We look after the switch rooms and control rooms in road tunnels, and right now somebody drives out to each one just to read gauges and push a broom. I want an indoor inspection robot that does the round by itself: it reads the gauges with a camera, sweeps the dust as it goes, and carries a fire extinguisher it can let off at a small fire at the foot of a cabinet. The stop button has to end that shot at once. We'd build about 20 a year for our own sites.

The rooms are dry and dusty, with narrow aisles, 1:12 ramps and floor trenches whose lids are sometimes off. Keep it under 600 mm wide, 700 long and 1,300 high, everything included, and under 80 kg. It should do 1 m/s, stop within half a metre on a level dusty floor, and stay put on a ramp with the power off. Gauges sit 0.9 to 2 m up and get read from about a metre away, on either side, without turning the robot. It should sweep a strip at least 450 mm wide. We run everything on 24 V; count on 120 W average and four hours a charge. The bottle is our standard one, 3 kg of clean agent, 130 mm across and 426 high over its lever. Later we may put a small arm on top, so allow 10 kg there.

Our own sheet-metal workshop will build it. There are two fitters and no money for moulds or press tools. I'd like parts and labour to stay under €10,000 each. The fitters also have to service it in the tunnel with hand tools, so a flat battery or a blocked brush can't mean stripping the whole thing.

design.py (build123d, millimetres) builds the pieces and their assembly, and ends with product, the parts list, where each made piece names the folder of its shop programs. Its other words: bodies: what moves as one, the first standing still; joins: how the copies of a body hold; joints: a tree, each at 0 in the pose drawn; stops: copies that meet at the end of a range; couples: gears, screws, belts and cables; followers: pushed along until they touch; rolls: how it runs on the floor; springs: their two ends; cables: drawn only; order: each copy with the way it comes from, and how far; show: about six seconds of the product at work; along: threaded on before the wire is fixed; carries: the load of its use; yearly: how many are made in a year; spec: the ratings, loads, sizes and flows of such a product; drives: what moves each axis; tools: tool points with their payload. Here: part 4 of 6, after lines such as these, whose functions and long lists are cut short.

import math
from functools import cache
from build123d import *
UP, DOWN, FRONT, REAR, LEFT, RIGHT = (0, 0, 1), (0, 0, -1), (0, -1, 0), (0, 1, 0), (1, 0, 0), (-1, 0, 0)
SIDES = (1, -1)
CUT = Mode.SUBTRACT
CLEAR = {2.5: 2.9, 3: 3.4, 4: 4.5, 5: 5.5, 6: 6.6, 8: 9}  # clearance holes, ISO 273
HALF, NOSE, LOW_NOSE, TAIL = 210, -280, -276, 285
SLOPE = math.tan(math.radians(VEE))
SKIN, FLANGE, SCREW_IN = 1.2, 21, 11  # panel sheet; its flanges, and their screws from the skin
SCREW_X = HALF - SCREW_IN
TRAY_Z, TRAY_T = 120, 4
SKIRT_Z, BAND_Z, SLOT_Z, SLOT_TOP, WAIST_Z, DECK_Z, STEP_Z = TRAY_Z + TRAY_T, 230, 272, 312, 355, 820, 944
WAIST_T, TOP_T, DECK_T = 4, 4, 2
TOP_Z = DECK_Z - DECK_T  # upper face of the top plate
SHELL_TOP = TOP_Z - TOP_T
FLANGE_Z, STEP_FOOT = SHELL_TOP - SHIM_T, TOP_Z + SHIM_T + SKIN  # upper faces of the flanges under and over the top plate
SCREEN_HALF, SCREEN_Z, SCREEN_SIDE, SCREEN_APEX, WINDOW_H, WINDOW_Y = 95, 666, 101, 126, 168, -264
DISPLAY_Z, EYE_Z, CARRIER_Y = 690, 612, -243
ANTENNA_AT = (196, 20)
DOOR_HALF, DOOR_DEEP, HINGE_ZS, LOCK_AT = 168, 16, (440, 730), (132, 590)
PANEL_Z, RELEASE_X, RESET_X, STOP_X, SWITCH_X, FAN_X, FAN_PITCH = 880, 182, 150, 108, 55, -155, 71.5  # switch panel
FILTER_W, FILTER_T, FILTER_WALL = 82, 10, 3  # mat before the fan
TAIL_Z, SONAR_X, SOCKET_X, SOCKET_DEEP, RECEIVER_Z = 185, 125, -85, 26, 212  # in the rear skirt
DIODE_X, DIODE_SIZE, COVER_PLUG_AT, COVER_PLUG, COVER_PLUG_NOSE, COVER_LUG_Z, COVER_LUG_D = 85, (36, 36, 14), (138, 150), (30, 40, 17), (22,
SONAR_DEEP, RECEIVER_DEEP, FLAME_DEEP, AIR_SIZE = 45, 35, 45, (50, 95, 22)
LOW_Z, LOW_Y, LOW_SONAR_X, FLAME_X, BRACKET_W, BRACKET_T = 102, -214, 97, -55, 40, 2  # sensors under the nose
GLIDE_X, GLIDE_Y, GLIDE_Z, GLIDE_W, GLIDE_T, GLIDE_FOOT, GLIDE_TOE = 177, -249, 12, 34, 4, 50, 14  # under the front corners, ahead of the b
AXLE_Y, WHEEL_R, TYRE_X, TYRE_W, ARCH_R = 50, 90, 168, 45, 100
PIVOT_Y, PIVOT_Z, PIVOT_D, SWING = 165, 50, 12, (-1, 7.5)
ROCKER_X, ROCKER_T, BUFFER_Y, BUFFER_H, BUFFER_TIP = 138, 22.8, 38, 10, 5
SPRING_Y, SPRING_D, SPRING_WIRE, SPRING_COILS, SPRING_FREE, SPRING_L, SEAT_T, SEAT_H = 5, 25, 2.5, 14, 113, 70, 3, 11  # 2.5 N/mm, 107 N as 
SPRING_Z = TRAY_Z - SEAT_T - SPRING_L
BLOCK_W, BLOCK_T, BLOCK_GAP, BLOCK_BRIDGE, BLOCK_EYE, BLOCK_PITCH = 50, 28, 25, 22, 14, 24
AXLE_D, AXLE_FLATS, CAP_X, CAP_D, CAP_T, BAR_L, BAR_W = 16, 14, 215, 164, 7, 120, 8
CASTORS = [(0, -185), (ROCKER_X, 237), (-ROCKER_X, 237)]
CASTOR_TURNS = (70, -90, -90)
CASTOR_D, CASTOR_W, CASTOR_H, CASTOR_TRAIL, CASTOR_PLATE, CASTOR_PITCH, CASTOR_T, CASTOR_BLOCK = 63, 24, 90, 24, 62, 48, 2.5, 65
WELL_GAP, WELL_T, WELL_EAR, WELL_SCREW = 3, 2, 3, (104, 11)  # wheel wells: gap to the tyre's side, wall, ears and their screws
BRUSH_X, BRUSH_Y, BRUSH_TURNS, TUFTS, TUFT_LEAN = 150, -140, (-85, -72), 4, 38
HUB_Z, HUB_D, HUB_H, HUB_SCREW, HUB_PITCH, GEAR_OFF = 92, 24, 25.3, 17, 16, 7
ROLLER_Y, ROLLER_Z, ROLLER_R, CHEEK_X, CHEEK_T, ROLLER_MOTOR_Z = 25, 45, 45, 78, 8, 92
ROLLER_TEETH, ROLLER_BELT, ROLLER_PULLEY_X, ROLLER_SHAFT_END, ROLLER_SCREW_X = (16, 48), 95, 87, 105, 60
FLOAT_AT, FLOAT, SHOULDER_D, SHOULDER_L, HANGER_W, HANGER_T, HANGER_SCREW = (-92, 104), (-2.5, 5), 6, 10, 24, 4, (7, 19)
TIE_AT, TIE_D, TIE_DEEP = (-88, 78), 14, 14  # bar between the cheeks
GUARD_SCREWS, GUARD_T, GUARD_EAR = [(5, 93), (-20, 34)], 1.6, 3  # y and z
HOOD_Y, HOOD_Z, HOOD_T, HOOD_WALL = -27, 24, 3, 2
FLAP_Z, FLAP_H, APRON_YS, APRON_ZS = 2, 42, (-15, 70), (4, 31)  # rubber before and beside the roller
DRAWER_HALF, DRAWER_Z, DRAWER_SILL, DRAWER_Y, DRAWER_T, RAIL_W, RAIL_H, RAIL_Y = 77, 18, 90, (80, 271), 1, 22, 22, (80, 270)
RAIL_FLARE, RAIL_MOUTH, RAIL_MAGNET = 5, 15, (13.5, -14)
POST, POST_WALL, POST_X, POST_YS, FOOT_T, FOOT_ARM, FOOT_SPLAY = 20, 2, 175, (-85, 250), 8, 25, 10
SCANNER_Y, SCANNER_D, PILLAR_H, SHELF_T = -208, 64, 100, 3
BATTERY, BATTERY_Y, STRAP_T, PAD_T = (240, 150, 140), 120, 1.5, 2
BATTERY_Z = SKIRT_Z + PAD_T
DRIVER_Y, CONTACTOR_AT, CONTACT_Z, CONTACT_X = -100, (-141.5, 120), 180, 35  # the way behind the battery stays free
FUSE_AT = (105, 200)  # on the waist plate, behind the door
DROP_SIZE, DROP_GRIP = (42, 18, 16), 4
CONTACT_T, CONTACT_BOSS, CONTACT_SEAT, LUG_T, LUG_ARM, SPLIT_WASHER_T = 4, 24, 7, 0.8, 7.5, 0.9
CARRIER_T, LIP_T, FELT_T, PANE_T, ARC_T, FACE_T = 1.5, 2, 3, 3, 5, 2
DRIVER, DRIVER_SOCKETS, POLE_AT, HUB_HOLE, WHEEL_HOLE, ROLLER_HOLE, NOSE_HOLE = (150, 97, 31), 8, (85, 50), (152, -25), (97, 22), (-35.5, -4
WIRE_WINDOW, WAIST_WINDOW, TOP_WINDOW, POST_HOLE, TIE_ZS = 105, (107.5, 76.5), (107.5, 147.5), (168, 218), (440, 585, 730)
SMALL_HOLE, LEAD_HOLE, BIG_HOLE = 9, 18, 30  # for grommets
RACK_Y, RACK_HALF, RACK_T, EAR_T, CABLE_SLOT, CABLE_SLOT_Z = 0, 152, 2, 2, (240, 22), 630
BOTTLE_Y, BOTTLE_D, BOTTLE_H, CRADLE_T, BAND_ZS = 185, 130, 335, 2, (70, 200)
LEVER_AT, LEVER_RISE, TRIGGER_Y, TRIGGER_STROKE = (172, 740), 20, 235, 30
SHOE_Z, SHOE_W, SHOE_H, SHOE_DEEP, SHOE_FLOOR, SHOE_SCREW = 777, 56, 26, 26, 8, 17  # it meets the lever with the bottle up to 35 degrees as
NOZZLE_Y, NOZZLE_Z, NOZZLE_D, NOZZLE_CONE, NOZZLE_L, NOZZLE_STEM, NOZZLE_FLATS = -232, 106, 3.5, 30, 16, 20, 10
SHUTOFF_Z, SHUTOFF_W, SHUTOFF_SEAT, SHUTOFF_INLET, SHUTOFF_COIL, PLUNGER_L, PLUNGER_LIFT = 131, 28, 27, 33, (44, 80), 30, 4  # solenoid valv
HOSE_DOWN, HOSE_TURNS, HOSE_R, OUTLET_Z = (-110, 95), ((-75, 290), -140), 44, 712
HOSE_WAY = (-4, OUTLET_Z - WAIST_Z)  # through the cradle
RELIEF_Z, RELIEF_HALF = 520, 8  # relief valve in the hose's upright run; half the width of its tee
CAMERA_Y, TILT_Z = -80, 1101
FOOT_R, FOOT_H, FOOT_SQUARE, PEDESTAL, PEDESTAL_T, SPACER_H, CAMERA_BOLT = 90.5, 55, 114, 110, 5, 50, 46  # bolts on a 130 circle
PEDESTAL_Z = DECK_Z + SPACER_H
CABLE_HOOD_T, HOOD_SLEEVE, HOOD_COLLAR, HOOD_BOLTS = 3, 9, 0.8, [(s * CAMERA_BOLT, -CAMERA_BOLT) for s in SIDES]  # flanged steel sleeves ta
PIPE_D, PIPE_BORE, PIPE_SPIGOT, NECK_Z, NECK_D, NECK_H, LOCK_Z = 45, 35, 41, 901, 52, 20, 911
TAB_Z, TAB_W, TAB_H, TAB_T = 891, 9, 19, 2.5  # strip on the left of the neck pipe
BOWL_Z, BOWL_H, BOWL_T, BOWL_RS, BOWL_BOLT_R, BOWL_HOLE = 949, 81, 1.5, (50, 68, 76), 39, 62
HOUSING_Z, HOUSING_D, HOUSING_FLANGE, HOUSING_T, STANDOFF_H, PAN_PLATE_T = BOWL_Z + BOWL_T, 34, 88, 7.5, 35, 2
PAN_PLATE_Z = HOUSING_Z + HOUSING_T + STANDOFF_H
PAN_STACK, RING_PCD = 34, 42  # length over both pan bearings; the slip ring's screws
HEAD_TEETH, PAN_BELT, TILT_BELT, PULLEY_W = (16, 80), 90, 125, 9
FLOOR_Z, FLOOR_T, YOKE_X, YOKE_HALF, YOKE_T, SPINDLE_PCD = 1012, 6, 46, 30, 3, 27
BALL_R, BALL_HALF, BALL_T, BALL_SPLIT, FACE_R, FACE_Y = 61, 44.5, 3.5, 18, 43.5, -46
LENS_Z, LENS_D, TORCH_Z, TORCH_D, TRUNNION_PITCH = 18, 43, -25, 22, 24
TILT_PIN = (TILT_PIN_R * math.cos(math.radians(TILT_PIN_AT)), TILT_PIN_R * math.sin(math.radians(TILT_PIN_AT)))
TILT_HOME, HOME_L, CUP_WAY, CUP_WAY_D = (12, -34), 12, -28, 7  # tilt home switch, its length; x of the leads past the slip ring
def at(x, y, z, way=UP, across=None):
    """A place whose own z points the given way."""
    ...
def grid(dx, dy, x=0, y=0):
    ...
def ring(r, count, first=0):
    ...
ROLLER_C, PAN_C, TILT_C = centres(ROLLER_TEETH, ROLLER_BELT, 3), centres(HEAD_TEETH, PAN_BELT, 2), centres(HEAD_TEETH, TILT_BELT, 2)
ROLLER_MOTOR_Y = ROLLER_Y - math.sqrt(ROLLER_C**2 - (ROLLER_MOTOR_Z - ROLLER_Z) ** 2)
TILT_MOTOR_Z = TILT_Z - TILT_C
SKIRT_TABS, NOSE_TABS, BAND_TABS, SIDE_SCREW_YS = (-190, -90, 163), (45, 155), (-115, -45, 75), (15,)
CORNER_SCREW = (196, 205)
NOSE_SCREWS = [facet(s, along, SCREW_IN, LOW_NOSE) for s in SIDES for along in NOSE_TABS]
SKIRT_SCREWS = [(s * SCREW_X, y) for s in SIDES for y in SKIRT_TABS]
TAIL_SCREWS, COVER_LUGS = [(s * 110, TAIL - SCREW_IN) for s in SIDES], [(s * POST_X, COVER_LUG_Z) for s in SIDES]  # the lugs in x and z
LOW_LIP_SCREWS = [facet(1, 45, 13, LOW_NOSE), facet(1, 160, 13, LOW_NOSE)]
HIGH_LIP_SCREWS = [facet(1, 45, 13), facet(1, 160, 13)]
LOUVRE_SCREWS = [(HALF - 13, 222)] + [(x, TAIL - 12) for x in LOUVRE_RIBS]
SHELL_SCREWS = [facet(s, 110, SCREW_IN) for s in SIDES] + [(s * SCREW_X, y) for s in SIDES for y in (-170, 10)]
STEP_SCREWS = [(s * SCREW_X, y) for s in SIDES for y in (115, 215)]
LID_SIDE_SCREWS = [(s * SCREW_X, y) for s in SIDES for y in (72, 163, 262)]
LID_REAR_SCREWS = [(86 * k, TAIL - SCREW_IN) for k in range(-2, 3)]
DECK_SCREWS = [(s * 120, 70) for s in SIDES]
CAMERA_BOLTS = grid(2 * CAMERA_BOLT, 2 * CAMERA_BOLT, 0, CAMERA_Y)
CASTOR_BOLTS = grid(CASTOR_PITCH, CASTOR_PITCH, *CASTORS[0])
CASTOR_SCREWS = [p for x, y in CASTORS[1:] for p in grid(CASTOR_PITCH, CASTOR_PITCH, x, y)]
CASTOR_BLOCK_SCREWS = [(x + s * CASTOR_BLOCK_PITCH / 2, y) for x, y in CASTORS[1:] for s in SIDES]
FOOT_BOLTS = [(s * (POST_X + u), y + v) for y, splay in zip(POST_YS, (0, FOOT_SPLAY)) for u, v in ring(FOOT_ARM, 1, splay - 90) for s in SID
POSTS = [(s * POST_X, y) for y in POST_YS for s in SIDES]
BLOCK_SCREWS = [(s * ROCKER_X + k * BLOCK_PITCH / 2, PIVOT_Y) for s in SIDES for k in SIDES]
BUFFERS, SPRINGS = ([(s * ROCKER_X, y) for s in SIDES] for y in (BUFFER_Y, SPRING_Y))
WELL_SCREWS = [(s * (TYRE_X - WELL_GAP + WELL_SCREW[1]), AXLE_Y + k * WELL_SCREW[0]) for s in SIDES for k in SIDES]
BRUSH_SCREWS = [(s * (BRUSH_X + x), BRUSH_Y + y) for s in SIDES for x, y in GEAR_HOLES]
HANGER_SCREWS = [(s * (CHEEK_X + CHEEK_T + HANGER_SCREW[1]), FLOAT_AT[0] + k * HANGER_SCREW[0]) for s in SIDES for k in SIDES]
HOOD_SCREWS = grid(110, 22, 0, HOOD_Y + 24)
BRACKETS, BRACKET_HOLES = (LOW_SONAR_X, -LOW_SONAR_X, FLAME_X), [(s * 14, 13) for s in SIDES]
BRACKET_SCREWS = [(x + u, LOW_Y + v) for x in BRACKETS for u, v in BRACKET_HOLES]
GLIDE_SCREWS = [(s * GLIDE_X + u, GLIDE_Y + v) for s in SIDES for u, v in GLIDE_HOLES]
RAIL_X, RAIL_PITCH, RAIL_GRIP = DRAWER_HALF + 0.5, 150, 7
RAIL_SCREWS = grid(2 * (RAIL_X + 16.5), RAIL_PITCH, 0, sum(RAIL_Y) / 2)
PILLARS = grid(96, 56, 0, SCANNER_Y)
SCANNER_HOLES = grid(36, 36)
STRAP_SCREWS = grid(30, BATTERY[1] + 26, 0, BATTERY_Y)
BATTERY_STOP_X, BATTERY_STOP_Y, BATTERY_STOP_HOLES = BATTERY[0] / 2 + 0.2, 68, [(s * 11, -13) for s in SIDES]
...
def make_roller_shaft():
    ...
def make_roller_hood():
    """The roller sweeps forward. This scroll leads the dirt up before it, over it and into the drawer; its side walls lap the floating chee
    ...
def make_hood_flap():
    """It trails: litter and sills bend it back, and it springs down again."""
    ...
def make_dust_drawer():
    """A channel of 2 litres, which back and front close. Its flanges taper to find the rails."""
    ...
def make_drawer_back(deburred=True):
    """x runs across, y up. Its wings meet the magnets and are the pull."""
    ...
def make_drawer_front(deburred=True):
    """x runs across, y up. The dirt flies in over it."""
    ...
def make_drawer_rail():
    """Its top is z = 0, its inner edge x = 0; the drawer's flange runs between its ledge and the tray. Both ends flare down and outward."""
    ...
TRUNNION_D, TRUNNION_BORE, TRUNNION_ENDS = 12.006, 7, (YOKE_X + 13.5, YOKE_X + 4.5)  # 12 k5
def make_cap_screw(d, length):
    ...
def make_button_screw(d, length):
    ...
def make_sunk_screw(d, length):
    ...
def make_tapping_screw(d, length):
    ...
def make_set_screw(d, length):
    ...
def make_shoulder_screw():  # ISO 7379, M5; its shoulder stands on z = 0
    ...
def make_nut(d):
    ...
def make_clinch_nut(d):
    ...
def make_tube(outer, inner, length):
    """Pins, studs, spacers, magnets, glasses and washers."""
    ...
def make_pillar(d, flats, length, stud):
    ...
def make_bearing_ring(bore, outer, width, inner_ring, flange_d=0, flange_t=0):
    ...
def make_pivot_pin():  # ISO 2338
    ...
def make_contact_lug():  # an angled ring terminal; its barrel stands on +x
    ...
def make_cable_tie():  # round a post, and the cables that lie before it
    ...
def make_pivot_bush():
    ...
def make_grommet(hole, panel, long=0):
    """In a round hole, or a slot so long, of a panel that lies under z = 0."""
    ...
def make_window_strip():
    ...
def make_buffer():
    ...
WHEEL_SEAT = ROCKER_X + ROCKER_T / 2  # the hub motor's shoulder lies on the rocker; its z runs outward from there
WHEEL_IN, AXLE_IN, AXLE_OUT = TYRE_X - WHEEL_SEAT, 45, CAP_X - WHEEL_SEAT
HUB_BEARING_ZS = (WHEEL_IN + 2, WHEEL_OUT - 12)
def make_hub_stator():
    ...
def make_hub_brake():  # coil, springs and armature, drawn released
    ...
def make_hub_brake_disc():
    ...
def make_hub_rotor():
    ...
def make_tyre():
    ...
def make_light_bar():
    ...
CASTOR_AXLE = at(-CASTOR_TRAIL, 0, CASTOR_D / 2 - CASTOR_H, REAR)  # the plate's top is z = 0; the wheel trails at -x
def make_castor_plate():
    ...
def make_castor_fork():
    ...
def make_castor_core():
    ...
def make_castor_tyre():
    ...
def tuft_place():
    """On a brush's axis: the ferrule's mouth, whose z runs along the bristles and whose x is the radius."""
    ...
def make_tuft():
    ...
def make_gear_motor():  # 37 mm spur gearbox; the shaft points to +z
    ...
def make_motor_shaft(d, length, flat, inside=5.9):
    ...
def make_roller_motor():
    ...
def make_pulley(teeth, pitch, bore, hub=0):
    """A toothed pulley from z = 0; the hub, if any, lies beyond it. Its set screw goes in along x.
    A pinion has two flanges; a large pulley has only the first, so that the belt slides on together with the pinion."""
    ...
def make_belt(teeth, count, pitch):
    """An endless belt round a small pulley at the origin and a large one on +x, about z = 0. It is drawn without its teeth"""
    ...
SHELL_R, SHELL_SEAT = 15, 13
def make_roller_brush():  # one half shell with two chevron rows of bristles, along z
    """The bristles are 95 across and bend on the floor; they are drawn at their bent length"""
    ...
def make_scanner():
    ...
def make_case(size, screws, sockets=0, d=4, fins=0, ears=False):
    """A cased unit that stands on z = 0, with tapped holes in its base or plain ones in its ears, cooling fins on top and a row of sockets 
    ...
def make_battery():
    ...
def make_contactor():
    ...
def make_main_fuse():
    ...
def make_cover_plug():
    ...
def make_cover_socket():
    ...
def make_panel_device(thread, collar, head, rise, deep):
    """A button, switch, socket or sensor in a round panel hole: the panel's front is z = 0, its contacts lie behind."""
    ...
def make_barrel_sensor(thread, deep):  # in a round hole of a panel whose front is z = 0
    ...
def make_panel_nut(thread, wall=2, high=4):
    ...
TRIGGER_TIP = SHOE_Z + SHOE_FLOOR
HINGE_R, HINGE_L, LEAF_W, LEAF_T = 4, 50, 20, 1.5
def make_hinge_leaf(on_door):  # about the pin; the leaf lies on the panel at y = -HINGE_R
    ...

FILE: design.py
def make_lock_barrel():
    with BuildPart() as barrel:
        turned([(6.55, -DOOR_DEEP), (9.5, -DOOR_DEEP), (9.5, 0), (11.5, 0), (10.5, 2.5), (6.55, 2.5)])
        for s in SIDES:
            block(-10, 10, s * 8, s * 10, -DOOR_DEEP, 0, CUT)
    return barrel.part


def make_lock_cam():
    seat = -DOOR_DEEP - SKIN - 0.8  # behind the jamb, with room for the bends and the paint
    with BuildPart() as cam:
        turned([(0, seat), (8, seat), (8, -DOOR_DEEP - 0.1), (6.5, -DOOR_DEEP - 0.1), (6.5, 2.5), (0, 2.5)])
        with BuildSketch(Plane.XY.offset(seat)), Locations((13, 0)):
            SlotOverall(42, 16)
        extrude(amount=-2)
        block(-4, 4, -1, 1, -10, 3, CUT)  # keyway
    return cam.part


def make_slip_ring():  # hangs from its flange at z = 0
    with BuildPart() as stator:
        turned([(0, -26), (11, -26), (11, -2.4), (25, -2.4), (25, 0), (4.1, 0), (4.1, -6), (0, -6)])
        holes(CLEAR[3], 3, level(RING_HOLES, 0))
    return stator.part


def make_zoom_camera():  # about the tilt axis but for its lens
    with BuildPart() as camera:
        block(-20, 20, -30, 28, ZOOM_UNDER, 2 * LENS_Z - ZOOM_UNDER)
        fillet(camera.edges().filter_by(Axis.Y), 3)
        boss(34, 12, upright([(0, LENS_Z)], -30, FRONT))
        for d, deep in ((28, 2), (21, 5)):
            holes(d, deep, upright([(0, LENS_Z)], -42, FRONT))
        holes(3, 5, level([(0, y) for y in ZOOM_SCREW_YS], ZOOM_UNDER, DOWN))
    return camera.part


# ---------------------------------------------------------------- where every copy stands; of a pair, the left one comes first

HERE = [Location()]
CAMERA = Pos(0, CAMERA_Y, 0)
TILT = Pos(0, CAMERA_Y, TILT_Z)
LAMPS = [lamp_place(s) for s in SIDES]
HUBS = [at(s * WHEEL_SEAT, AXLE_Y, WHEEL_R, (s, 0, 0), REAR) for s in SIDES]
BRUSHES = [Pos(s * BRUSH_X, BRUSH_Y, 0) * Rot(0, 0, turn) for s, turn in zip(SIDES, BRUSH_TURNS)]
FORKS = [Pos(x, y, CASTOR_H) * Rot(0, 0, turn) for (x, y), turn in zip(CASTORS, CASTOR_TURNS)]
ROLLER = at(0, ROLLER_Y, ROLLER_Z, LEFT, UP)
ROLLER_MOTOR = at(CHEEK_X, ROLLER_MOTOR_Y, ROLLER_MOTOR_Z, LEFT, UP)
ROLLER_PULLEYS = [ROLLER_MOTOR * Pos(0, 0, ROLLER_PULLEY_X - CHEEK_X), ROLLER * Pos(0, 0, ROLLER_PULLEY_X)]
CONTACTS = at(0, TAIL, CONTACT_Z, REAR, RIGHT)
CONTACT_STUDS = [CONTACTS * at(s * CONTACT_X, 0, CONTACT_SEAT, DOWN, REAR) for s in SIDES]  # on the plates' backs
PIVOT_BLOCKS = [at(s * ROCKER_X, PIVOT_Y, TRAY_Z, (0, -s, 0), (s, 0, 0)) for s in SIDES]
GUARD = at(CHEEK_X + CHEEK_T, 0, 0, LEFT, REAR)
IDLE_FACE = ROLLER * at(0, 0, -SHAFT_SHOULDER - ROLLER_BEARING_W, DOWN)
DROPS = [drop_place(aim, s) for aim in ("front", "rear") for s in SIDES] + [drop_place("middle")]
HANGERS = [at(s * (CHEEK_X + CHEEK_T), *FLOAT_AT, (s, 0, 0), (0, s, 0)) for s in SIDES]
SHELLS = [ROLLER, ROLLER * Rot(0, 0, 180)]
SEATS = [place for x, y in SPRINGS for place in (at(x, y, SPRING_Z - SEAT_T), at(x, y, TRAY_Z, DOWN))]
SHUTOFF = Pos(0, NOZZLE_Y, SHUTOFF_Z)
NECK_TAB = CAMERA * Pos(0, 0, PEDESTAL_Z) * PIPE_TAB
LOCK = at(LOCK_AT[0], TAIL, LOCK_AT[1], REAR, LEFT)
HINGE_AT = (-DOOR_HALF - 1, TAIL + HINGE_R)
PAN_MOTOR = CAMERA * Pos(0, PAN_C, PAN_PLATE_Z)
PAN_PINION = CAMERA * at(0, PAN_C, FLOOR_Z - 3, DOWN, LEFT)
TILT_MOTOR = at(YOKE_X, CAMERA_Y, TILT_MOTOR_Z, LEFT, UP)
TILT_PULLEY_X = TRUNNION_ENDS[1]
TILT_PULLEYS = [at(TILT_PULLEY_X, CAMERA_Y, z, LEFT, UP) for z in (TILT_MOTOR_Z, TILT_Z)]
SMALL_HUB, ROLLER_HUB = 4.5, 6
SHELF_Z = SKIRT_Z + PILLAR_H
LAMP_BOARD_Z = -SKIN - 6.5 - BOARD_T


def within(frames, places):
    return [frame * place for frame in frames for place in places]


def on_panel(x, y=TAIL, way=REAR):
    return [at(x, y, PANEL_Z, way, RIGHT)]

def on_tail(xs, z=TAIL_Z, y=TAIL, way=REAR):
    return [at(x, y, z, way, RIGHT) for x in xs]


def under_nose(xs, y=LOW_Y, way=FRONT):
    return on_tail(xs, LOW_Z, y, way)


def shims(points, z, inward, rearward):
    return [at(x, y, z, UP, (-math.copysign(inward, x), rearward, 0)) for x, y in points]


def set_screw_in(pulley, z, tip):
    return [pulley * at(tip + 4, 0, z, LEFT)]


PLACES = {
    # base
    "Castor nut": level(CASTOR_BOLTS, CASTOR_H - CASTOR_T, DOWN),
    "Castor block": level(CASTORS[:1], CASTOR_H),
    "Rear castor block": level(CASTORS[1:], CASTOR_H),
    "Castor screw": level(CASTOR_SCREWS, CASTOR_H - CASTOR_T, DOWN),
    "Castor plate": level(CASTORS, CASTOR_H),
    "Castor fork": FORKS,
    "Castor core": within(FORKS, [CASTOR_AXLE]),
    "Castor tyre": within(FORKS, [CASTOR_AXLE]),
    "Castor bolt": level(CASTOR_BOLTS, SKIRT_Z),
    "Tray grommet": level(TRAY_WAYS, SKIRT_Z),
    "Pivot block": PIVOT_BLOCKS,
    "Block screw": level(BLOCK_SCREWS, SKIRT_Z) + level(CASTOR_BLOCK_SCREWS[:2], SKIRT_Z + BRACKET_T) + level(CASTOR_BLOCK_SCREWS[2:], SKIRT_Z),
    "Pivot pin": within(PIVOT_BLOCKS, [BLOCK_PIVOT * Pos(0, 0, -BLOCK_W)]),
    "Pivot set screw": within(PIVOT_BLOCKS, [BLOCK_SET]),
    "Rocker": [at(s * ROCKER_X, PIVOT_Y, PIVOT_Z, LEFT, REAR) for s in SIDES],
    "Pivot bush": [at(s * ROCKER_X + k * ROCKER_T / 2, PIVOT_Y, PIVOT_Z, (k, 0, 0)) for s in SIDES for k in SIDES],
    "Buffer": level(BUFFERS, TRAY_Z, DOWN),
    "Spring": level(SPRINGS, SPRING_Z),
    "Spring seat": SEATS,
    "Seat screw": within(SEATS, [Pos(0, 0, SEAT_T)]),
    "Wheel well": [at(s * (TYRE_X - WELL_GAP), AXLE_Y, WHEEL_R, (s, 0, 0), (0, s, 0)) for s in SIDES],
    "Well screw": level(WELL_SCREWS, SKIRT_Z + WELL_EAR),
    "Hub stator": HUBS,
    "Hub rotor": HUBS,
    "Hub brake": HUBS,
    "Hub brake disc": HUBS,
    "Tyre": HUBS,
    "Hub bearing inner": within(HUBS, [Pos(0, 0, z) for z in HUB_BEARING_ZS]),
    "Hub bearing outer": within(HUBS, [Pos(0, 0, z) for z in HUB_BEARING_ZS]),
    "Axle nut": within(HUBS, [at(0, 0, -ROCKER_T, DOWN)]),
    "Wheel cap": within(HUBS, [Pos(0, 0, AXLE_OUT)]),
    "Wheel cap screw": within(HUBS, level(both([(10, 0)]), AXLE_OUT + CAP_T - 5)),
    "Light bar": within(HUBS, [Pos(0, 0, AXLE_OUT + CAP_T - 3)]),
    # sweeper
    "Brush motor": [at(s * BRUSH_X, BRUSH_Y, SKIRT_Z, DOWN, (s, 0, 0)) for s in SIDES],
    "Brush motor shaft": within(BRUSHES, [at(0, 0, SKIRT_Z, DOWN, LEFT)]),
    "Brush motor screw": level(BRUSH_SCREWS, TRAY_Z, DOWN),
    "Felt ring": within(BRUSHES, [Pos(0, 0, TRAY_Z - FELT_T)]),
    "Brush hub": within(BRUSHES, [Pos(0, 0, HUB_Z)]),
    "Hub set screw": within(BRUSHES, [at(10.5, 0, HUB_Z + HUB_SCREW, LEFT)]),
    "Brush core": BRUSHES,
    "Core screw": within(BRUSHES, level(ring(HUB_PITCH / 2, 2, 90), HUB_Z - 4, DOWN)),
    "Tuft": within(BRUSHES, [Rot(0, 0, 360 * k / TUFTS) * tuft_place() for k in range(TUFTS)]),
    "Roller cheek": [at(s * (CHEEK_X + CHEEK_T / 2), 0, 0, LEFT, REAR) for s in SIDES],
    "Roller apron": [at(s * CHEEK_X, sum(APRON_YS) / 2, sum(APRON_ZS) / 2, (-s, 0, 0), REAR) for s in SIDES],
    "Tie bar": [at(0, *TIE_AT, LEFT)],
    "Tie screw": [at(s * (CHEEK_X + CHEEK_T), *TIE_AT, (s, 0, 0)) for s in SIDES],
    "Roller hanger": HANGERS,
    "Hanger screw": level(HANGER_SCREWS, TRAY_Z - HANGER_T, DOWN),
    "Float screw": HANGERS,
    "Roller bearing inner": [at(s * SHAFT_SHOULDER, ROLLER_Y, ROLLER_Z, (s, 0, 0)) for s in SIDES],
    "Roller bearing outer": [at(s * SHAFT_SHOULDER, ROLLER_Y, ROLLER_Z, (s, 0, 0)) for s in SIDES],
    "Roller shaft": [ROLLER],
    "Roller brush": SHELLS,
    "Roller screw": within(SHELLS, [place * Pos(0, 0, SHELL_SEAT - SHAFT_D / 2) for place in SHAFT_CROSS]),
    "Roller end washer": [IDLE_FACE],
    "Roller end screw": [IDLE_FACE * Pos(0, 0, 1)],
    "Belt guard": [GUARD],
    "Guard screw": within([GUARD], level(GUARD_SCREWS, GUARD_EAR)),
    "Roller motor": [ROLLER_MOTOR],
    "Roller motor shaft": [ROLLER_MOTOR],
    "Roller motor screw": within([ROLLER_MOTOR], level(both([(ROLLER_MOTOR_PITCH / 2, 0)]), CHEEK_T)),
    "Roller pinion": ROLLER_PULLEYS[:1],
    "Roller pulley": ROLLER_PULLEYS[1:],
    "Roller belt": [at(ROLLER_PULLEY_X + 6, ROLLER_MOTOR_Y, ROLLER_MOTOR_Z, LEFT, (0, ROLLER_Y - ROLLER_MOTOR_Y, ROLLER_Z - ROLLER_MOTOR_Z))],
    "Pulley set screw": set_screw_in(ROLLER_PULLEYS[0], 12 + ROLLER_HUB / 2, 2.5) + set_screw_in(ROLLER_PULLEYS[1], 12 + ROLLER_HUB / 2, 4) + set_screw_in(PAN_PINION, PULLEY_W + SMALL_HUB / 2, 2)
    + set_screw_in(TILT_PULLEYS[0], PULLEY_W + SMALL_HUB / 2, 2) + set_screw_in(TILT_PULLEYS[1], PULLEY_W / 2, 6),
    "Hood screw": level(HOOD_SCREWS, SKIRT_Z),
    "Hood flap": [at(0, HOOD_Y, FLAP_Z, FRONT, LEFT)],
    "Drawer back": [at(0, DRAWER_Y[1], 0, FRONT, LEFT)],
    "Drawer front": [at(0, DRAWER_Y[0] + DRAWER_T, 0, FRONT, LEFT)],
    "Drawer rail": [at(s * RAIL_X, sum(RAIL_Y) / 2, TRAY_Z, UP, (s, 0, 0)) for s in SIDES],
    "Rail screw": level(RAIL_SCREWS, TRAY_Z - RAIL_GRIP, DOWN),
    "Drawer magnet": upright(both([(RAIL_X + RAIL_MAGNET[0], TRAY_Z + RAIL_MAGNET[1])]), RAIL_Y[1] - 3),
    # on the tray
    "Pillar": level(PILLARS, SKIRT_Z),
    "Scanner shelf": [Pos(0, SCANNER_Y, SHELF_Z)],
    "Shelf screw": level(PILLARS, SHELF_Z + SHELF_T),
    "Laser scanner": [Pos(0, SCANNER_Y, SHELF_Z + SHELF_T)],
    "Scanner screw": level([(x, SCANNER_Y + y) for x, y in SCANNER_HOLES], SHELF_Z, DOWN),
    "Battery": [Pos(0, BATTERY_Y, BATTERY_Z)],
    "Battery pad": [Pos(0, BATTERY_Y, BATTERY_Z + BATTERY[2])] + level(both([(50, BATTERY_Y)]), SKIRT_Z),
    "Battery strap": [at(0, BATTERY_Y, SKIRT_Z, UP, (s, 0, 0)) for s in SIDES],
    "Battery stop": [at(s * BATTERY_STOP_X, BATTERY_STOP_Y, SKIRT_Z, UP, (0, s, 0)) for s in SIDES],
    "Strap screw": level(STRAP_SCREWS + BATTERY_STOP_SCREWS, SKIRT_Z + STRAP_T),
    "Wheel driver": [at(0, DRIVER_Y, SKIRT_Z, UP, RIGHT)],
    "Contactor": [Pos(*CONTACTOR_AT, SKIRT_Z)],
    "Main fuse": [Pos(*FUSE_AT, WAIST_Z)],
    "Fuse screw": level(FUSE_SCREWS, WAIST_Z - WAIST_T, DOWN),
    "Base unit screw": level(BASE_UNIT_SCREWS, TRAY_Z, DOWN),
    "Drop sensor": DROPS,
    "Sensor screw": within(DROPS, level(DROP_HOLES, -DROP_GRIP, DOWN)),
    "Sensor bracket": [Pos(x, LOW_Y, TRAY_Z) for x in BRACKETS],
    "Bracket screw": level(BRACKET_SCREWS, TRAY_Z - BRACKET_T, DOWN),
    "Glide": [Pos(s * GLIDE_X, GLIDE_Y, TRAY_Z) for s in SIDES],
    "Glide screw": level(GLIDE_SCREWS, TRAY_Z - GLIDE_T, DOWN),
    "Skirt nut": level(NOSE_SCREWS + SKIRT_SCREWS + TAIL_SCREWS, SKIRT_Z + SKIN),
    "Skirt screw": level(NOSE_SCREWS + SKIRT_SCREWS + TAIL_SCREWS, TRAY_Z, DOWN),
    "Lower lip screw": level(both(LOW_LIP_SCREWS), BAND_Z - SKIN, DOWN),
    "Contact block": [CONTACTS],
    "Contact block screw": within([CONTACTS], level([(0, s * 9) for s in SIDES], -SKIN, DOWN)),
    "Contact plate": within([CONTACTS], [Pos(s * CONTACT_X, 0, CONTACT_SEAT) for s in SIDES]),
    "Contact screw": within([CONTACTS], [Pos(s * CONTACT_X, 0, CONTACT_SEAT + CONTACT_T) for s in SIDES]),
    "Contact lug": CONTACT_STUDS,
    "Contact washer": within(CONTACT_STUDS, [Pos(0, 0, LUG_T)]),
    "Contact nut": within(CONTACT_STUDS, [Pos(0, 0, LUG_T + SPLIT_WASHER_T)]),
    "Charge socket": on_tail([SOCKET_X]),
    "Charge socket nut": on_tail([SOCKET_X], TAIL_Z, TAIL - SKIN, FRONT),
    "Sonar": on_tail([SONAR_X, -SONAR_X]) + under_nose(BRACKETS[:2]),
    "Sonar nut": on_tail([SONAR_X, -SONAR_X], TAIL_Z, TAIL - SKIN, FRONT) + under_nose(BRACKETS[:2], LOW_Y + BRACKET_T, REAR),
    "Dock receiver": on_tail([0], RECEIVER_Z),
    "Dock receiver nut": on_tail([0], RECEIVER_Z, TAIL - SKIN, FRONT),
    "Charge diodes": on_tail([DIODE_X], TAIL_Z, TAIL - SKIN, FRONT),
    "Cover plug": on_tail(COVER_PLUG_AT[:1], COVER_PLUG_AT[1], TAIL - SKIN, FRONT),
    "Cover socket": on_tail(COVER_PLUG_AT[:1], COVER_PLUG_AT[1], COVER_SOCKET_Y),
    "Plug screw": upright(DIODE_SCREWS + COVER_PLUG_SCREWS, TAIL) + upright(COVER_PLUG_SCREWS, COVER_SOCKET_Y - BRACKET_T, FRONT),
    "Cover lug": upright(COVER_LUGS, POST_YS[1] + POST / 2),
    "Lug screw": upright(COVER_LUGS, TAIL),
    # upper body
    "Post": level(POSTS, SKIRT_Z + FOOT_T),
    "Side rail": [at(s * POST_X, POST_YS[0] + POST / 2, BAND_Z, REAR, LEFT) for s in SIDES],
    "Post foot": [at(x, y, SKIRT_Z, UP, (u - x, v - y, 0)) for (x, y), (u, v) in zip(POSTS, FOOT_BOLTS)],
    "Frame bolt": level(FOOT_BOLTS, TRAY_Z, DOWN),
    "Window strip": level(both([WAIST_WINDOW]), WAIST_Z) + level(both([TOP_WINDOW]), TOP_Z),
    "Frame grommet": [Pos(*POST_HOLE, z) for z in (WAIST_Z, TOP_Z)],
    "Cable tie": [Pos(POST_X, POST_YS[1], z) for z in TIE_ZS],
    "Shim": shims(SHELL_SCREWS[:2], FLANGE_Z, SLOPE, 1) + shims(SHELL_SCREWS[2:] + RACK_TOP_SCREWS, FLANGE_Z, 1, 0) + shims(CRADLE_SCREWS, FLANGE_Z, 0, -1) + shims(STEP_SCREWS, TOP_Z, -1, 0),
    "Shell nut": level(SHELL_SCREWS, FLANGE_Z - SKIN, DOWN),
    "Shell screw": level(SHELL_SCREWS, TOP_Z),
    "Band nut": level(both([(SCREW_X, y) for y in BAND_TABS]), WAIST_Z + SKIN),
    "Band screw": level(both([(SCREW_X, y) for y in BAND_TABS]), WAIST_Z - SKIN, DOWN),
    "Panel nut": level(both([(SCREW_X, y) for y in SIDE_SCREW_YS]), WAIST_Z + SKIN),
    "Panel screw": level(both([(SCREW_X, y) for y in SIDE_SCREW_YS]), WAIST_Z - WAIST_T, DOWN),
    "Corner screw": level(both([CORNER_SCREW]), WAIST_Z + SKIN),
    "Upper lip screw": level(both(HIGH_LIP_SCREWS), WAIST_Z + SKIN),
    "Louvre screw": level(both(LOUVRE_SCREWS), BAND_Z - SKIN, DOWN),
    "Deck grommet": [CAMERA * Pos(0, 0, DECK_Z)],
    "Antenna grommet": [ANTENNA_WAY],
    "Deck screw": level(DECK_SCREWS, DECK_Z),
    "Housing screw": level(STEP_SCREWS, STEP_FOOT + SKIN),
    "Lid nut": level(LID_SIDE_SCREWS + LID_REAR_SCREWS, STEP_Z - 2 * SKIN, DOWN),
    "Lid side screw": level(LID_SIDE_SCREWS, STEP_Z),
    "Lid rear screw": level(LID_REAR_SCREWS, STEP_Z),
    "Hinge fixed leaf": [Pos(*HINGE_AT, z) for z in HINGE_ZS],
    "Hinge door leaf": [Pos(*HINGE_AT, z) for z in HINGE_ZS],
    "Lock barrel": [LOCK],
    "Lock cam": [LOCK],
    "Lock nut": [LOCK * at(0, 0, -SKIN, DOWN)],
    "Screen window": [at(0, WINDOW_Y + 3, SCREEN_Z, FRONT, LEFT)],
    "Display": [at(0, CARRIER_Y, DISPLAY_Z, FRONT, LEFT)],
    "Forward camera": [at(0, CARRIER_Y, EYE_Z, FRONT, LEFT)],
    "Display screw": upright(DISPLAY_SCREWS + EYE_SCREWS, CARRIER_Y + CARRIER_T),
    "Bezel screw": upright(BEZEL_SCREWS, CARRIER_Y + CARRIER_T),
    "Lamp insert": LAMPS,
    "Light arc": within(LAMPS, [Pos(0, 0, -SKIN - 3.5)]),
    "Lamp board": within(LAMPS, [Pos(0, 0, LAMP_BOARD_Z)]),
    "Lamp stud": within(LAMPS, level(LAMP_HOLES, -SKIN, DOWN)),
    "Lamp nut": within(LAMPS, level(LAMP_HOLES, LAMP_BOARD_Z, DOWN)),
    "Antenna": [Pos(*ANTENNA_AT, DECK_Z)],
    "Stop button": on_panel(STOP_X),
    "Main switch": on_panel(SWITCH_X),
    "Reset button": on_panel(RESET_X),
    "Release button": on_panel(RELEASE_X),
    "Flame sensor": under_nose([FLAME_X]),
    "Stop button nut": on_panel(STOP_X, TAIL - SKIN, FRONT),
    "Main switch nut": on_panel(SWITCH_X, TAIL - SKIN, FRONT),
    "Reset button nut": on_panel(RESET_X, TAIL - SKIN, FRONT),
    "Release button nut": on_panel(RELEASE_X, TAIL - SKIN, FRONT),
    "Flame sensor nut": under_nose([FLAME_X], LOW_Y + BRACKET_T, REAR),
    "Air sensor": on_panel(0, TAIL - SKIN, FRONT),
    "Air sensor screw": upright(AIR_SCREWS, TAIL),
    "Fan": on_panel(FAN_X, TAIL - SKIN, FRONT),
    "Fan screw": upright(grid(FAN_PITCH, FAN_PITCH, FAN_X, PANEL_Z), TAIL + FILTER_WALL),
    "Filter frame": on_panel(FAN_X),
    "Filter mat": on_panel(FAN_X, TAIL + FILTER_WALL),
    "Plate screw": level(RACK_FOOT_SCREWS, WAIST_Z + RACK_T) + level(RACK_TOP_SCREWS, FLANGE_Z - RACK_T, DOWN),
    **{name: [at(x, RACK_Y, z, REAR, RIGHT)] for name, ((x, z), *_) in RACK.items()},
    "Unit nut": upright(RACK_UNIT_SCREWS, RACK_Y - RACK_T, FRONT),
    "Unit screw": upright(RACK_UNIT_SCREWS, RACK_Y + EAR_T),
    "Slot grommet": [at(0, RACK_Y, CABLE_SLOT_Z, REAR, LEFT)],
    "Board standoff": upright(BOARD_SCREWS, RACK_Y - RACK_T),
    "Control board": [at(CONTROL_AT[0], RACK_Y + BOARD_LIFT, CONTROL_AT[1], REAR, RIGHT)],
    "Pan tilt board": [at(STEPPER_AT[0], RACK_Y + BOARD_LIFT, STEPPER_AT[1], REAR, RIGHT)],
    "Board screw": upright(BOARD_SCREWS, RACK_Y + BOARD_LIFT + BOARD_T),
    # extinguisher
    "Bottle cradle": [Pos(0, BOTTLE_Y, WAIST_Z)],
    "Cradle screw": level(CRADLE_SCREWS, WAIST_Z + CRADLE_T) + level(CRADLE_SCREWS, FLANGE_Z - CRADLE_T, DOWN),
    "Hose grommet": [at(HOSE_WAY[0], BOTTLE_Y - BOTTLE_D / 2, OUTLET_Z, REAR)],
    "Hose clip": [at(0, BOTTLE_Y - 33, OUTLET_Z, REAR, UP), SHUTOFF * at(0, SHUTOFF_W / 2 + 4, SHUTOFF_INLET, REAR, UP)] + [Pos(*HOSE_DOWN, RELIEF_Z + z) for z in (RELIEF_HALF + 4, -RELIEF_HALF - 13)],
    "Relief valve": [Pos(*HOSE_DOWN, RELIEF_Z)],
    "Extinguisher": [Pos(0, BOTTLE_Y, WAIST_Z)],
    "Valve lever": [Pos(0, *LEVER_AT) * Rot(LEVER_RISE, 0, 0)],
    "Bottle strap": [Pos(0, BOTTLE_Y, WAIST_Z + z) for z in BAND_ZS],
    "Trigger actuator": [Pos(0, TRIGGER_Y, TOP_Z)],
    "Trigger rod": [Pos(0, TRIGGER_Y, TRIGGER_TIP)],
    "Trigger shoe": [Pos(0, TRIGGER_Y, SHOE_Z)],
    "Shoe screw": upright([(0, SHOE_Z + SHOE_SCREW)], TRIGGER_Y + SHOE_DEEP / 2),
    "Trigger screw": level(TRIGGER_SCREWS, SHELL_TOP, DOWN),
    "Nozzle": [Pos(0, NOZZLE_Y, TRAY_Z)],
    "Nozzle nut": [Pos(0, NOZZLE_Y, SKIRT_Z)],
    "Shut-off valve": [SHUTOFF],
    "Shut-off plunger": [SHUTOFF * Pos(0, 0, SHUTOFF_SEAT)],
    # camera foot and cup
    "Camera nut": level(CAMERA_BOLTS, SHELL_TOP, DOWN),
    "Camera spacer": level(CAMERA_BOLTS, DECK_Z),
    "Camera bolt": [Pos(x, y, PEDESTAL_Z + PEDESTAL_T + (CABLE_HOOD_T + HOOD_COLLAR) * (y < CAMERA_Y)) for x, y in CAMERA_BOLTS],
    "Speaker": [Pos(0, CAMERA_Y - 58, DECK_Z)],
    "Foot cover left": [CAMERA * Pos(0, 0, DECK_Z)],
    "Foot cover right": [CAMERA * Pos(0, 0, DECK_Z)],
    "Pedestal": [CAMERA * Pos(0, 0, PEDESTAL_Z)],
    "Cable hood": [CAMERA * Pos(0, 0, PEDESTAL_Z + PEDESTAL_T)],
    "Hood sleeve": within([CAMERA], level(HOOD_BOLTS, PEDESTAL_Z + PEDESTAL_T)),
    "Neck pipe": [CAMERA * Pos(0, 0, PEDESTAL_Z)],
    "Neck tab": [NECK_TAB],
    "Tab screw": [NECK_TAB * Pos(0, 0, TAB_T)],
    "Neck": [CAMERA * Pos(0, 0, NECK_Z)],
    "Neck screw": within([CAMERA], lock_places(NECK_D / 2 + 2, LOCK_Z)),
    "Camera cup": [CAMERA * Pos(0, 0, BOWL_Z)],
    "Cup screw": within([CAMERA], level(BOWL_BOLTS, BOWL_Z - 6, DOWN)),
    "Cup rim": [CAMERA * Pos(0, 0, BOWL_Z + BOWL_H)],
    # pan stage
    "Pan housing": [CAMERA * Pos(0, 0, HOUSING_Z)],
    "Pan bearing inner": [CAMERA * Pos(0, 0, PAN_PLATE_Z - z) for z in (PAN_STACK, 5)],
    "Pan bearing outer": [CAMERA * Pos(0, 0, PAN_PLATE_Z - z) for z in (PAN_STACK, 5)],
    "Bearing spacer": [CAMERA * Pos(0, 0, PAN_PLATE_Z - PAN_STACK + 5)],
    "Inner spacer": [CAMERA * Pos(0, 0, PAN_PLATE_Z - PAN_STACK + 5)],
    "Housing bush": [CAMERA * Pos(CUP_WAY, 0, HOUSING_Z + HOUSING_T)],
    "Trunnion bush": [TILT * at(-TRUNNION_ENDS[1], 0, 0, RIGHT)],
    "Pan spindle": [CAMERA * Pos(0, 0, PAN_PLATE_Z)],
    "Spindle bush": [CAMERA * Pos(0, 0, FLOOR_Z + FLOOR_T)],
    "Circlip": [CAMERA * Pos(0, 0, PAN_PLATE_Z - PAN_STACK - 1)],
    "Slip ring": [CAMERA * Pos(0, 0, HOUSING_Z)],
    "Slip ring rotor": [CAMERA * Pos(0, 0, HOUSING_Z - 5.9)],
    "Slip ring screw": within([CAMERA], level(RING_HOLES, HOUSING_Z - 2.4, DOWN)),
    "Pan standoff": within([CAMERA], level(PAN_STANDOFFS, HOUSING_Z + HOUSING_T)),
    "Pan plate": [CAMERA * Pos(0, 0, PAN_PLATE_Z)],
    "Pan plate screw": within([CAMERA], level(PAN_STANDOFFS, PAN_PLATE_Z + PAN_PLATE_T)),
    "Pan motor": [PAN_MOTOR],
    "Pan motor shaft": [PAN_MOTOR],
    "Pan motor screw": within([PAN_MOTOR], level(grid(PAN_MOTOR_PITCH, PAN_MOTOR_PITCH), PAN_PLATE_T)),
    "Head pinion": [PAN_PINION, TILT_PULLEYS[0]],
    "Pan pulley": [CAMERA * Pos(0, 0, FLOOR_Z - 3 - PULLEY_W)],
    "Pan belt": [CAMERA * at(0, PAN_C, FLOOR_Z - 3 - PULLEY_W / 2, UP, FRONT)],
    "Home switch": [CAMERA * at(*PAN_HOME, PAN_PLATE_Z + HOME_L, DOWN), TILT * at(0.5 - YOKE_X, *TILT_HOME, RIGHT)],
    "Home switch nut": [CAMERA * Pos(*PAN_HOME, PAN_PLATE_Z + PAN_PLATE_T), TILT * at(-YOKE_X - YOKE_T, *TILT_HOME, RIGHT)],
    "Home magnet": [CAMERA * at(*PAN_HOME, FLOOR_Z), TILT * at(-BALL_HALF, *TILT_HOME, LEFT)],
    # yoke and ball
    "Yoke floor": [CAMERA * Pos(0, 0, FLOOR_Z)],
    "Floor screw": within([CAMERA], level(SPINDLE_HOLES, FLOOR_Z + FLOOR_T)),
    "Yoke cheek": [TILT * at(s * YOKE_X, 0, 0, (s, 0, 0), (0, s, 0)) for s in SIDES],
    "Yoke screw": [CAMERA * at(s * (YOKE_X + YOKE_T), k * CHEEK_Y, FLOOR_Z + FLOOR_T / 2, (s, 0, 0)) for s in SIDES for k in SIDES],
    "Tilt pin": [TILT * at(s * (YOKE_X + YOKE_T - 6), *TILT_PIN, (s, 0, 0)) for s in SIDES],
    "Tilt bearing inner": [TILT * at(s * (YOKE_X - 1), 0, 0, (s, 0, 0)) for s in SIDES],
    "Tilt bearing outer": [TILT * at(s * (YOKE_X - 1), 0, 0, (s, 0, 0)) for s in SIDES],
    "Tilt motor": [TILT_MOTOR],
    "Tilt motor shaft": [TILT_MOTOR],
    "Tilt motor screw": within([TILT_MOTOR], level(grid(TILT_MOTOR_PITCH, TILT_MOTOR_PITCH), YOKE_T)),
    "Tilt pulley": TILT_PULLEYS[1:],
    "Tilt belt": [TILT_PULLEYS[0] * Pos(0, 0, PULLEY_W / 2)],
    "Yoke cover front": [TILT],
    "Yoke cover rear": [TILT],
    "Cover screw": [CAMERA * at(COVER_SCREW_X, s * (YOKE_HALF + 4), FLOOR_Z + FLOOR_T / 2, (0, s, 0)) for s in SIDES],
    "Arm screw": within([CAMERA], upright(ARM_SCREWS, -3, FRONT)),
    "Ball front": [TILT],
    "Ball cap": [TILT],
    "Ball cap screw": within([TILT], upright(BALL_SCREWS, BALL_SPLIT + 4)),
    "Drive trunnion": [TILT * at(0, 0, 0, LEFT, UP)],
    "Cable trunnion": [TILT * at(0, 0, 0, RIGHT, UP)],

    "Trunnion screw": [TILT * at(s * BALL_HALF, 0, k * TRUNNION_PITCH / 2, (s, 0, 0)) for s in SIDES for k in SIDES],
    "Face plate": [TILT * at(0, FACE_Y + 2.5, 0, FRONT, LEFT)],
    "Lens glass": [TILT * at(0, FACE_Y + 2.5, LENS_Z, FRONT)],
    "Illuminator glass": [TILT * at(0, FACE_Y + 2.5, TORCH_Z, FRONT)],
    "Illuminator": [TILT * at(0, FACE_Y + 3, TORCH_Z, REAR)],
    "Zoom camera": [TILT],
    "Camera chassis": [TILT],
    "Zoom screw": within([TILT], level([(0, y) for y in ZOOM_SCREW_YS], ZOOM_UNDER - CHASSIS_T, DOWN)),
    "Chassis screw": within([TILT], upright(CHASSIS_SCREWS, CHASSIS_Y + CHASSIS_T)),
}


def placed(name, piece):
    return [place * piece for place in PLACES.get(name, HERE)]


if __name__ == "__main__":
    assembly = Compound(children=[
        *placed("Tray", make_tray()),  # Tray
        *placed("Castor nut", make_nut(6)),  # Castor nut
        *placed("Castor block", make_castor_block()),  # Castor block
        *placed("Castor plate", make_castor_plate()),  # Castor plate
        *placed("Castor fork", make_castor_fork()),  # Castor fork
        *placed("Castor core", make_castor_core()),  # Castor core
        *placed("Castor tyre", make_castor_tyre()),  # Castor tyre
        *placed("Castor bolt", make_cap_screw(6, 45)),  # Castor bolt
        *placed("Rear castor block", make_rear_castor_block()),  # Rear castor block
        *placed("Castor screw", make_button_screw(6, 12)),  # Castor screw
        *placed("Tray grommet", make_grommet(LEAD_HOLE, TRAY_T)),  # Tray grommet
        *placed("Pivot block", make_pivot_block()),  # Pivot block
        *placed("Block screw", make_cap_screw(6, 16)),  # Block screw
        *placed("Pivot pin", make_pivot_pin()),  # Pivot pin
        *placed("Pivot set screw", make_set_screw(4, 8)),  # Pivot set screw
        *placed("Rocker", make_rocker()),  # Rocker
        *placed("Pivot bush", make_pivot_bush()),  # Pivot bush
        *placed("Buffer", make_buffer()),  # Buffer
        *placed("Spring", make_spring()),  # Spring
        *placed("Spring seat", make_spring_seat()),  # Spring seat
        *placed("Seat screw", make_button_screw(4, 8)),  # Seat screw
        *placed("Wheel well", make_wheel_well()),  # Wheel well
        *placed("Well screw", make_button_screw(4, 8)),  # Well screw
        *placed("Hub stator", make_hub_stator()),  # Hub stator
        *placed("Hub rotor", make_hub_rotor()),  # Hub rotor
        *placed("Hub brake", make_hub_brake()),  # Hub brake
        *placed("Hub brake disc", make_hub_brake_disc()),  # Hub brake disc
        *placed("Tyre", make_tyre()),  # Tyre
        *placed("Hub bearing inner", make_bearing_ring(25, 37, 7, True)),  # Hub bearing inner
        *placed("Hub bearing outer", make_bearing_ring(25, 37, 7, False)),  # Hub bearing outer
        *placed("Axle nut", make_nut(16)),  # Axle nut
        *placed("Wheel cap", make_wheel_cap()),  # Wheel cap
        *placed("Wheel cap screw", make_button_screw(3, 6)),  # Wheel cap screw
        *placed("Light bar", make_light_bar()),  # Light bar
        *placed("Brush motor", make_gear_motor()),  # Brush motor
        *placed("Brush motor shaft", make_motor_shaft(6, 21, 12)),  # Brush motor shaft
        *placed("Brush motor screw", make_button_screw(3, 8)),  # Brush motor screw
        *placed("Felt ring", make_felt_ring()),  # Felt ring
        *placed("Brush hub", make_brush_hub()),  # Brush hub
        *placed("Hub set screw", make_set_screw(4, 8)),  # Hub set screw
        *placed("Brush core", make_brush_core()),  # Brush core
        *placed("Core screw", make_cap_screw(3, 10)),  # Core screw
        *placed("Tuft", make_tuft()),  # Tuft
        *placed("Roller cheek", make_roller_cheek()),  # Roller cheek
        *placed("Roller apron", make_roller_apron()),  # Roller apron
        *placed("Tie bar", make_tie_bar()),  # Tie bar
        *placed("Tie screw", make_cap_screw(6, 16)),  # Tie screw
        *placed("Roller hanger", make_roller_hanger()),  # Roller hanger
        *placed("Hanger screw", make_button_screw(4, 8)),  # Hanger screw
        *placed("Float screw", make_shoulder_screw()),  # Float screw
        *placed("Roller bearing inner", make_bearing_ring(8, 22, ROLLER_BEARING_W, True)),  # Roller bearing inner
        *placed("Roller bearing outer", make_bearing_ring(8, 22, ROLLER_BEARING_W, False, 25, 1.5)),  # Roller bearing outer
        *placed("Roller shaft", make_roller_shaft()),  # Roller shaft
        *placed("Roller brush", make_roller_brush()),  # Roller brush
        *placed("Roller screw", make_button_screw(4, 12)),  # Roller screw
        *placed("Roller end washer", make_tube(12, 4.3, 1)),  # Roller end washer
        *placed("Roller end screw", make_button_screw(4, 8)),  # Roller end screw
        *placed("Roller motor", make_roller_motor()),  # Roller motor
        *placed("Roller motor shaft", make_motor_shaft(6, ROLLER_SHAFT_END - CHEEK_X, 14)),  # Roller motor shaft
        *placed("Roller motor screw", make_button_screw(4, 12)),  # Roller motor screw
        *placed("Roller pinion", make_pulley(ROLLER_TEETH[0], 3, 6, ROLLER_HUB)),  # Roller pinion
        *placed("Roller pulley", make_pulley(ROLLER_TEETH[1], 3, 8, ROLLER_HUB)),  # Roller pulley
        *placed("Roller belt", make_belt(ROLLER_TEETH, ROLLER_BELT, 3)),  # Roller belt
        *placed("Pulley set screw", make_set_screw(3, 4)),  # Pulley set screw
        *placed("Belt guard", make_belt_guard()),  # Belt guard
        *placed("Guard screw", make_button_screw(3, 8)),  # Guard screw
        *placed("Roller hood", make_roller_hood()),  # Roller hood
        *placed("Hood screw", make_tapping_screw(4.2, 13)),  # Hood screw
        *placed("Hood flap", make_hood_flap()),  # Hood flap
        *placed("Dust drawer", make_dust_drawer()),  # Dust drawer
        *placed("Drawer back", make_drawer_back()),  # Drawer back
        *placed("Drawer front", make_drawer_front()),  # Drawer front
        *placed("Drawer rail", make_drawer_rail()),  # Drawer rail
        *placed("Rail screw", make_cap_screw(4, 12)),  # Rail screw
        *placed("Drawer magnet", make_tube(10, 0, 3)),  # Drawer magnet
        *placed("Pillar", make_pillar(4, 8, PILLAR_H, 6)),  # Pillar
        *placed("Scanner shelf", make_scanner_shelf()),  # Scanner shelf
        *placed("Shelf screw", make_button_screw(4, 10)),  # Shelf screw
        *placed("Laser scanner", make_scanner()),  # Laser scanner
        *placed("Scanner screw", make_button_screw(3, 8)),  # Scanner screw
        *placed("Battery", make_battery()),  # Battery
        *placed("Battery pad", make_battery_pad()),  # Battery pad
        *placed("Battery strap", make_battery_strap()),  # Battery strap
        *placed("Battery stop", make_battery_stop()),  # Battery stop
        *placed("Strap screw", make_button_screw(4, 6)),  # Strap screw
        *placed("Wheel driver", make_case(DRIVER, DRIVER_HOLES, DRIVER_SOCKETS)),  # Wheel driver
        *placed("Contactor", make_contactor()),  # Contactor
        *placed("Main fuse", make_main_fuse()),  # Main fuse
        *placed("Fuse screw", make_button_screw(4, 10)),  # Fuse screw
        *placed("Base unit screw", make_button_screw(4, 10)),  # Base unit screw
        *placed("Drop sensor", make_case(DROP_SIZE, DROP_HOLES, d=3)),  # Drop sensor
        *placed("Sensor screw", make_button_screw(3, 8)),  # Sensor screw
        *placed("Sensor bracket", make_sensor_bracket()),  # Sensor bracket
        *placed("Bracket screw", make_button_screw(4, 6)),  # Bracket screw
        *placed("Glide", make_glide()),  # Glide
        *placed("Glide screw", make_button_screw(4, 8)),  # Glide screw
        *placed("Front skirt", make_front_skirt()),  # Front skirt
        *placed("Side skirt left", make_side_skirt(1)),  # Side skirt left
        *placed("Side skirt right", make_side_skirt(-1)),  # Side skirt right
        *placed("Rear skirt", make_rear_skirt()),  # Rear skirt
        *placed("Skirt nut", make_clinch_nut(4)),  # Skirt nut
        *placed("Skirt screw", make_button_screw(4, 8)),  # Skirt screw
        *placed("Lower lip left", make_lower_lip(1)),  # Lower lip left
        *placed("Lower lip right", make_lower_lip(-1)),  # Lower lip right
        *placed("Lower lip screw", make_tapping_screw(4.2, 13)),  # Lower lip screw
        *placed("Contact block", make_contact_block()),  # Contact block
        *placed("Contact block screw", make_tapping_screw(4.2, 9.5)),  # Contact block screw
        *placed("Contact plate", make_contact_plate()),  # Contact plate
        *placed("Contact screw", make_sunk_screw(4, 12)),  # Contact screw
        *placed("Contact lug", make_contact_lug()),  # Contact lug
        *placed("Contact washer", make_tube(7.6, 4.1, SPLIT_WASHER_T)),  # Contact washer
        *placed("Contact nut", make_nut(4)),  # Contact nut
        *placed("Charge socket", make_panel_device(20, 25, 22, 14, SOCKET_DEEP)),  # Charge socket
        *placed("Charge socket nut", make_panel_nut(20)),  # Charge socket nut
        *placed("Sonar", make_barrel_sensor(18, SONAR_DEEP)),  # Sonar
        *placed("Sonar nut", make_panel_nut(18)),  # Sonar nut
        *placed("Dock receiver", make_barrel_sensor(12, RECEIVER_DEEP)),  # Dock receiver
        *placed("Dock receiver nut", make_panel_nut(12)),  # Dock receiver nut
        *placed("Charge diodes", make_case(DIODE_SIZE, DIODE_HOLES, d=3)),  # Charge diodes
        *placed("Cover plug", make_cover_plug()),  # Cover plug
        *placed("Cover socket", make_cover_socket()),  # Cover socket
        *placed("Plug bracket", make_plug_bracket()),  # Plug bracket
        *placed("Plug screw", make_button_screw(3, 6)),  # Plug screw
        *placed("Cover lug", make_cover_lug()),  # Cover lug
        *placed("Lug screw", make_button_screw(4, 8)),  # Lug screw
        *placed("Post", make_post()),  # Post
        *placed("Side rail", make_side_rail()),  # Side rail
        *placed("Post foot", make_post_foot()),  # Post foot
        *placed("Waist plate", make_waist_plate()),  # Waist plate
        *placed("Top plate", make_top_plate()),  # Top plate
        *placed("Frame bolt", make_cap_screw(8, 12)),  # Frame bolt
        *placed("Window strip", make_window_strip()),  # Window strip
        *placed("Frame grommet", make_grommet(BIG_HOLE, WAIST_T)),  # Frame grommet
        *placed("Cable tie", make_cable_tie()),  # Cable tie
        *placed("Shim", make_shim()),  # Shim
        *placed("Front shell", make_front_shell()),  # Front shell
        *placed("Shell nut", make_clinch_nut(4)),  # Shell nut
        *placed("Shell screw", make_sunk_screw(4, 10)),  # Shell screw
        *placed("Side panel left", make_side_panel(1)),  # Side panel left
        *placed("Side panel right", make_side_panel(-1)),  # Side panel right
        *placed("Panel nut", make_clinch_nut(4)),  # Panel nut
        *placed("Panel screw", make_button_screw(4, 8)),  # Panel screw
        *placed("Corner screw", make_button_screw(4, 6)),  # Corner screw
        *placed("Band panel left", make_band_panel(1)),  # Band panel left
        *placed("Band panel right", make_band_panel(-1)),  # Band panel right
        *placed("Band nut", make_clinch_nut(4)),  # Band nut
        *placed("Band screw", make_button_screw(4, 6)),  # Band screw
        *placed("Upper lip left", make_upper_lip(1)),  # Upper lip left
        *placed("Upper lip right", make_upper_lip(-1)),  # Upper lip right
        *placed("Upper lip screw", make_tapping_screw(4.2, 16)),  # Upper lip screw
        *placed("Louvre left", make_louvre(1)),  # Louvre left
        *placed("Louvre right", make_louvre(-1)),  # Louvre right
        *placed("Louvre screw", make_tapping_screw(4.2, 13)),  # Louvre screw
        *placed("Deck", make_deck()),  # Deck
        *placed("Deck screw", make_button_screw(4, 6)),  # Deck screw
        *placed("Deck grommet", make_grommet(BIG_HOLE, DECK_T + TOP_T)),  # Deck grommet
        *placed("Antenna grommet", make_grommet(SMALL_HOLE, SKIN)),  # Antenna grommet
        *placed("Rear housing", make_rear_housing()),  # Rear housing
        *placed("Housing screw", make_button_screw(4, 8)),  # Housing screw
        *placed("Housing front", make_housing_front()),  # Housing front
        *placed("Housing lid", make_housing_lid()),  # Housing lid
        *placed("Lid nut", make_clinch_nut(4)),  # Lid nut
        *placed("Lid side screw", make_button_screw(4, 8)),  # Lid side screw
        *placed("Lid rear screw", make_cap_screw(4, 8)),  # Lid rear screw
        *placed("Door", make_door()),  # Door
        *placed("Hinge fixed leaf", make_hinge_leaf(False)),  # Hinge fixed leaf
        *placed("Hinge door leaf", make_hinge_leaf(True)),  # Hinge door leaf
        *placed("Lock barrel", make_lock_barrel()),  # Lock barrel
        *placed("Lock cam", make_lock_cam()),  # Lock cam
        *placed("Lock nut", make_panel_nut(19)),  # Lock nut
        *placed("Screen bezel", make_screen_bezel()),  # Screen bezel
        *placed("Screen window", make_screen_window()),  # Screen window
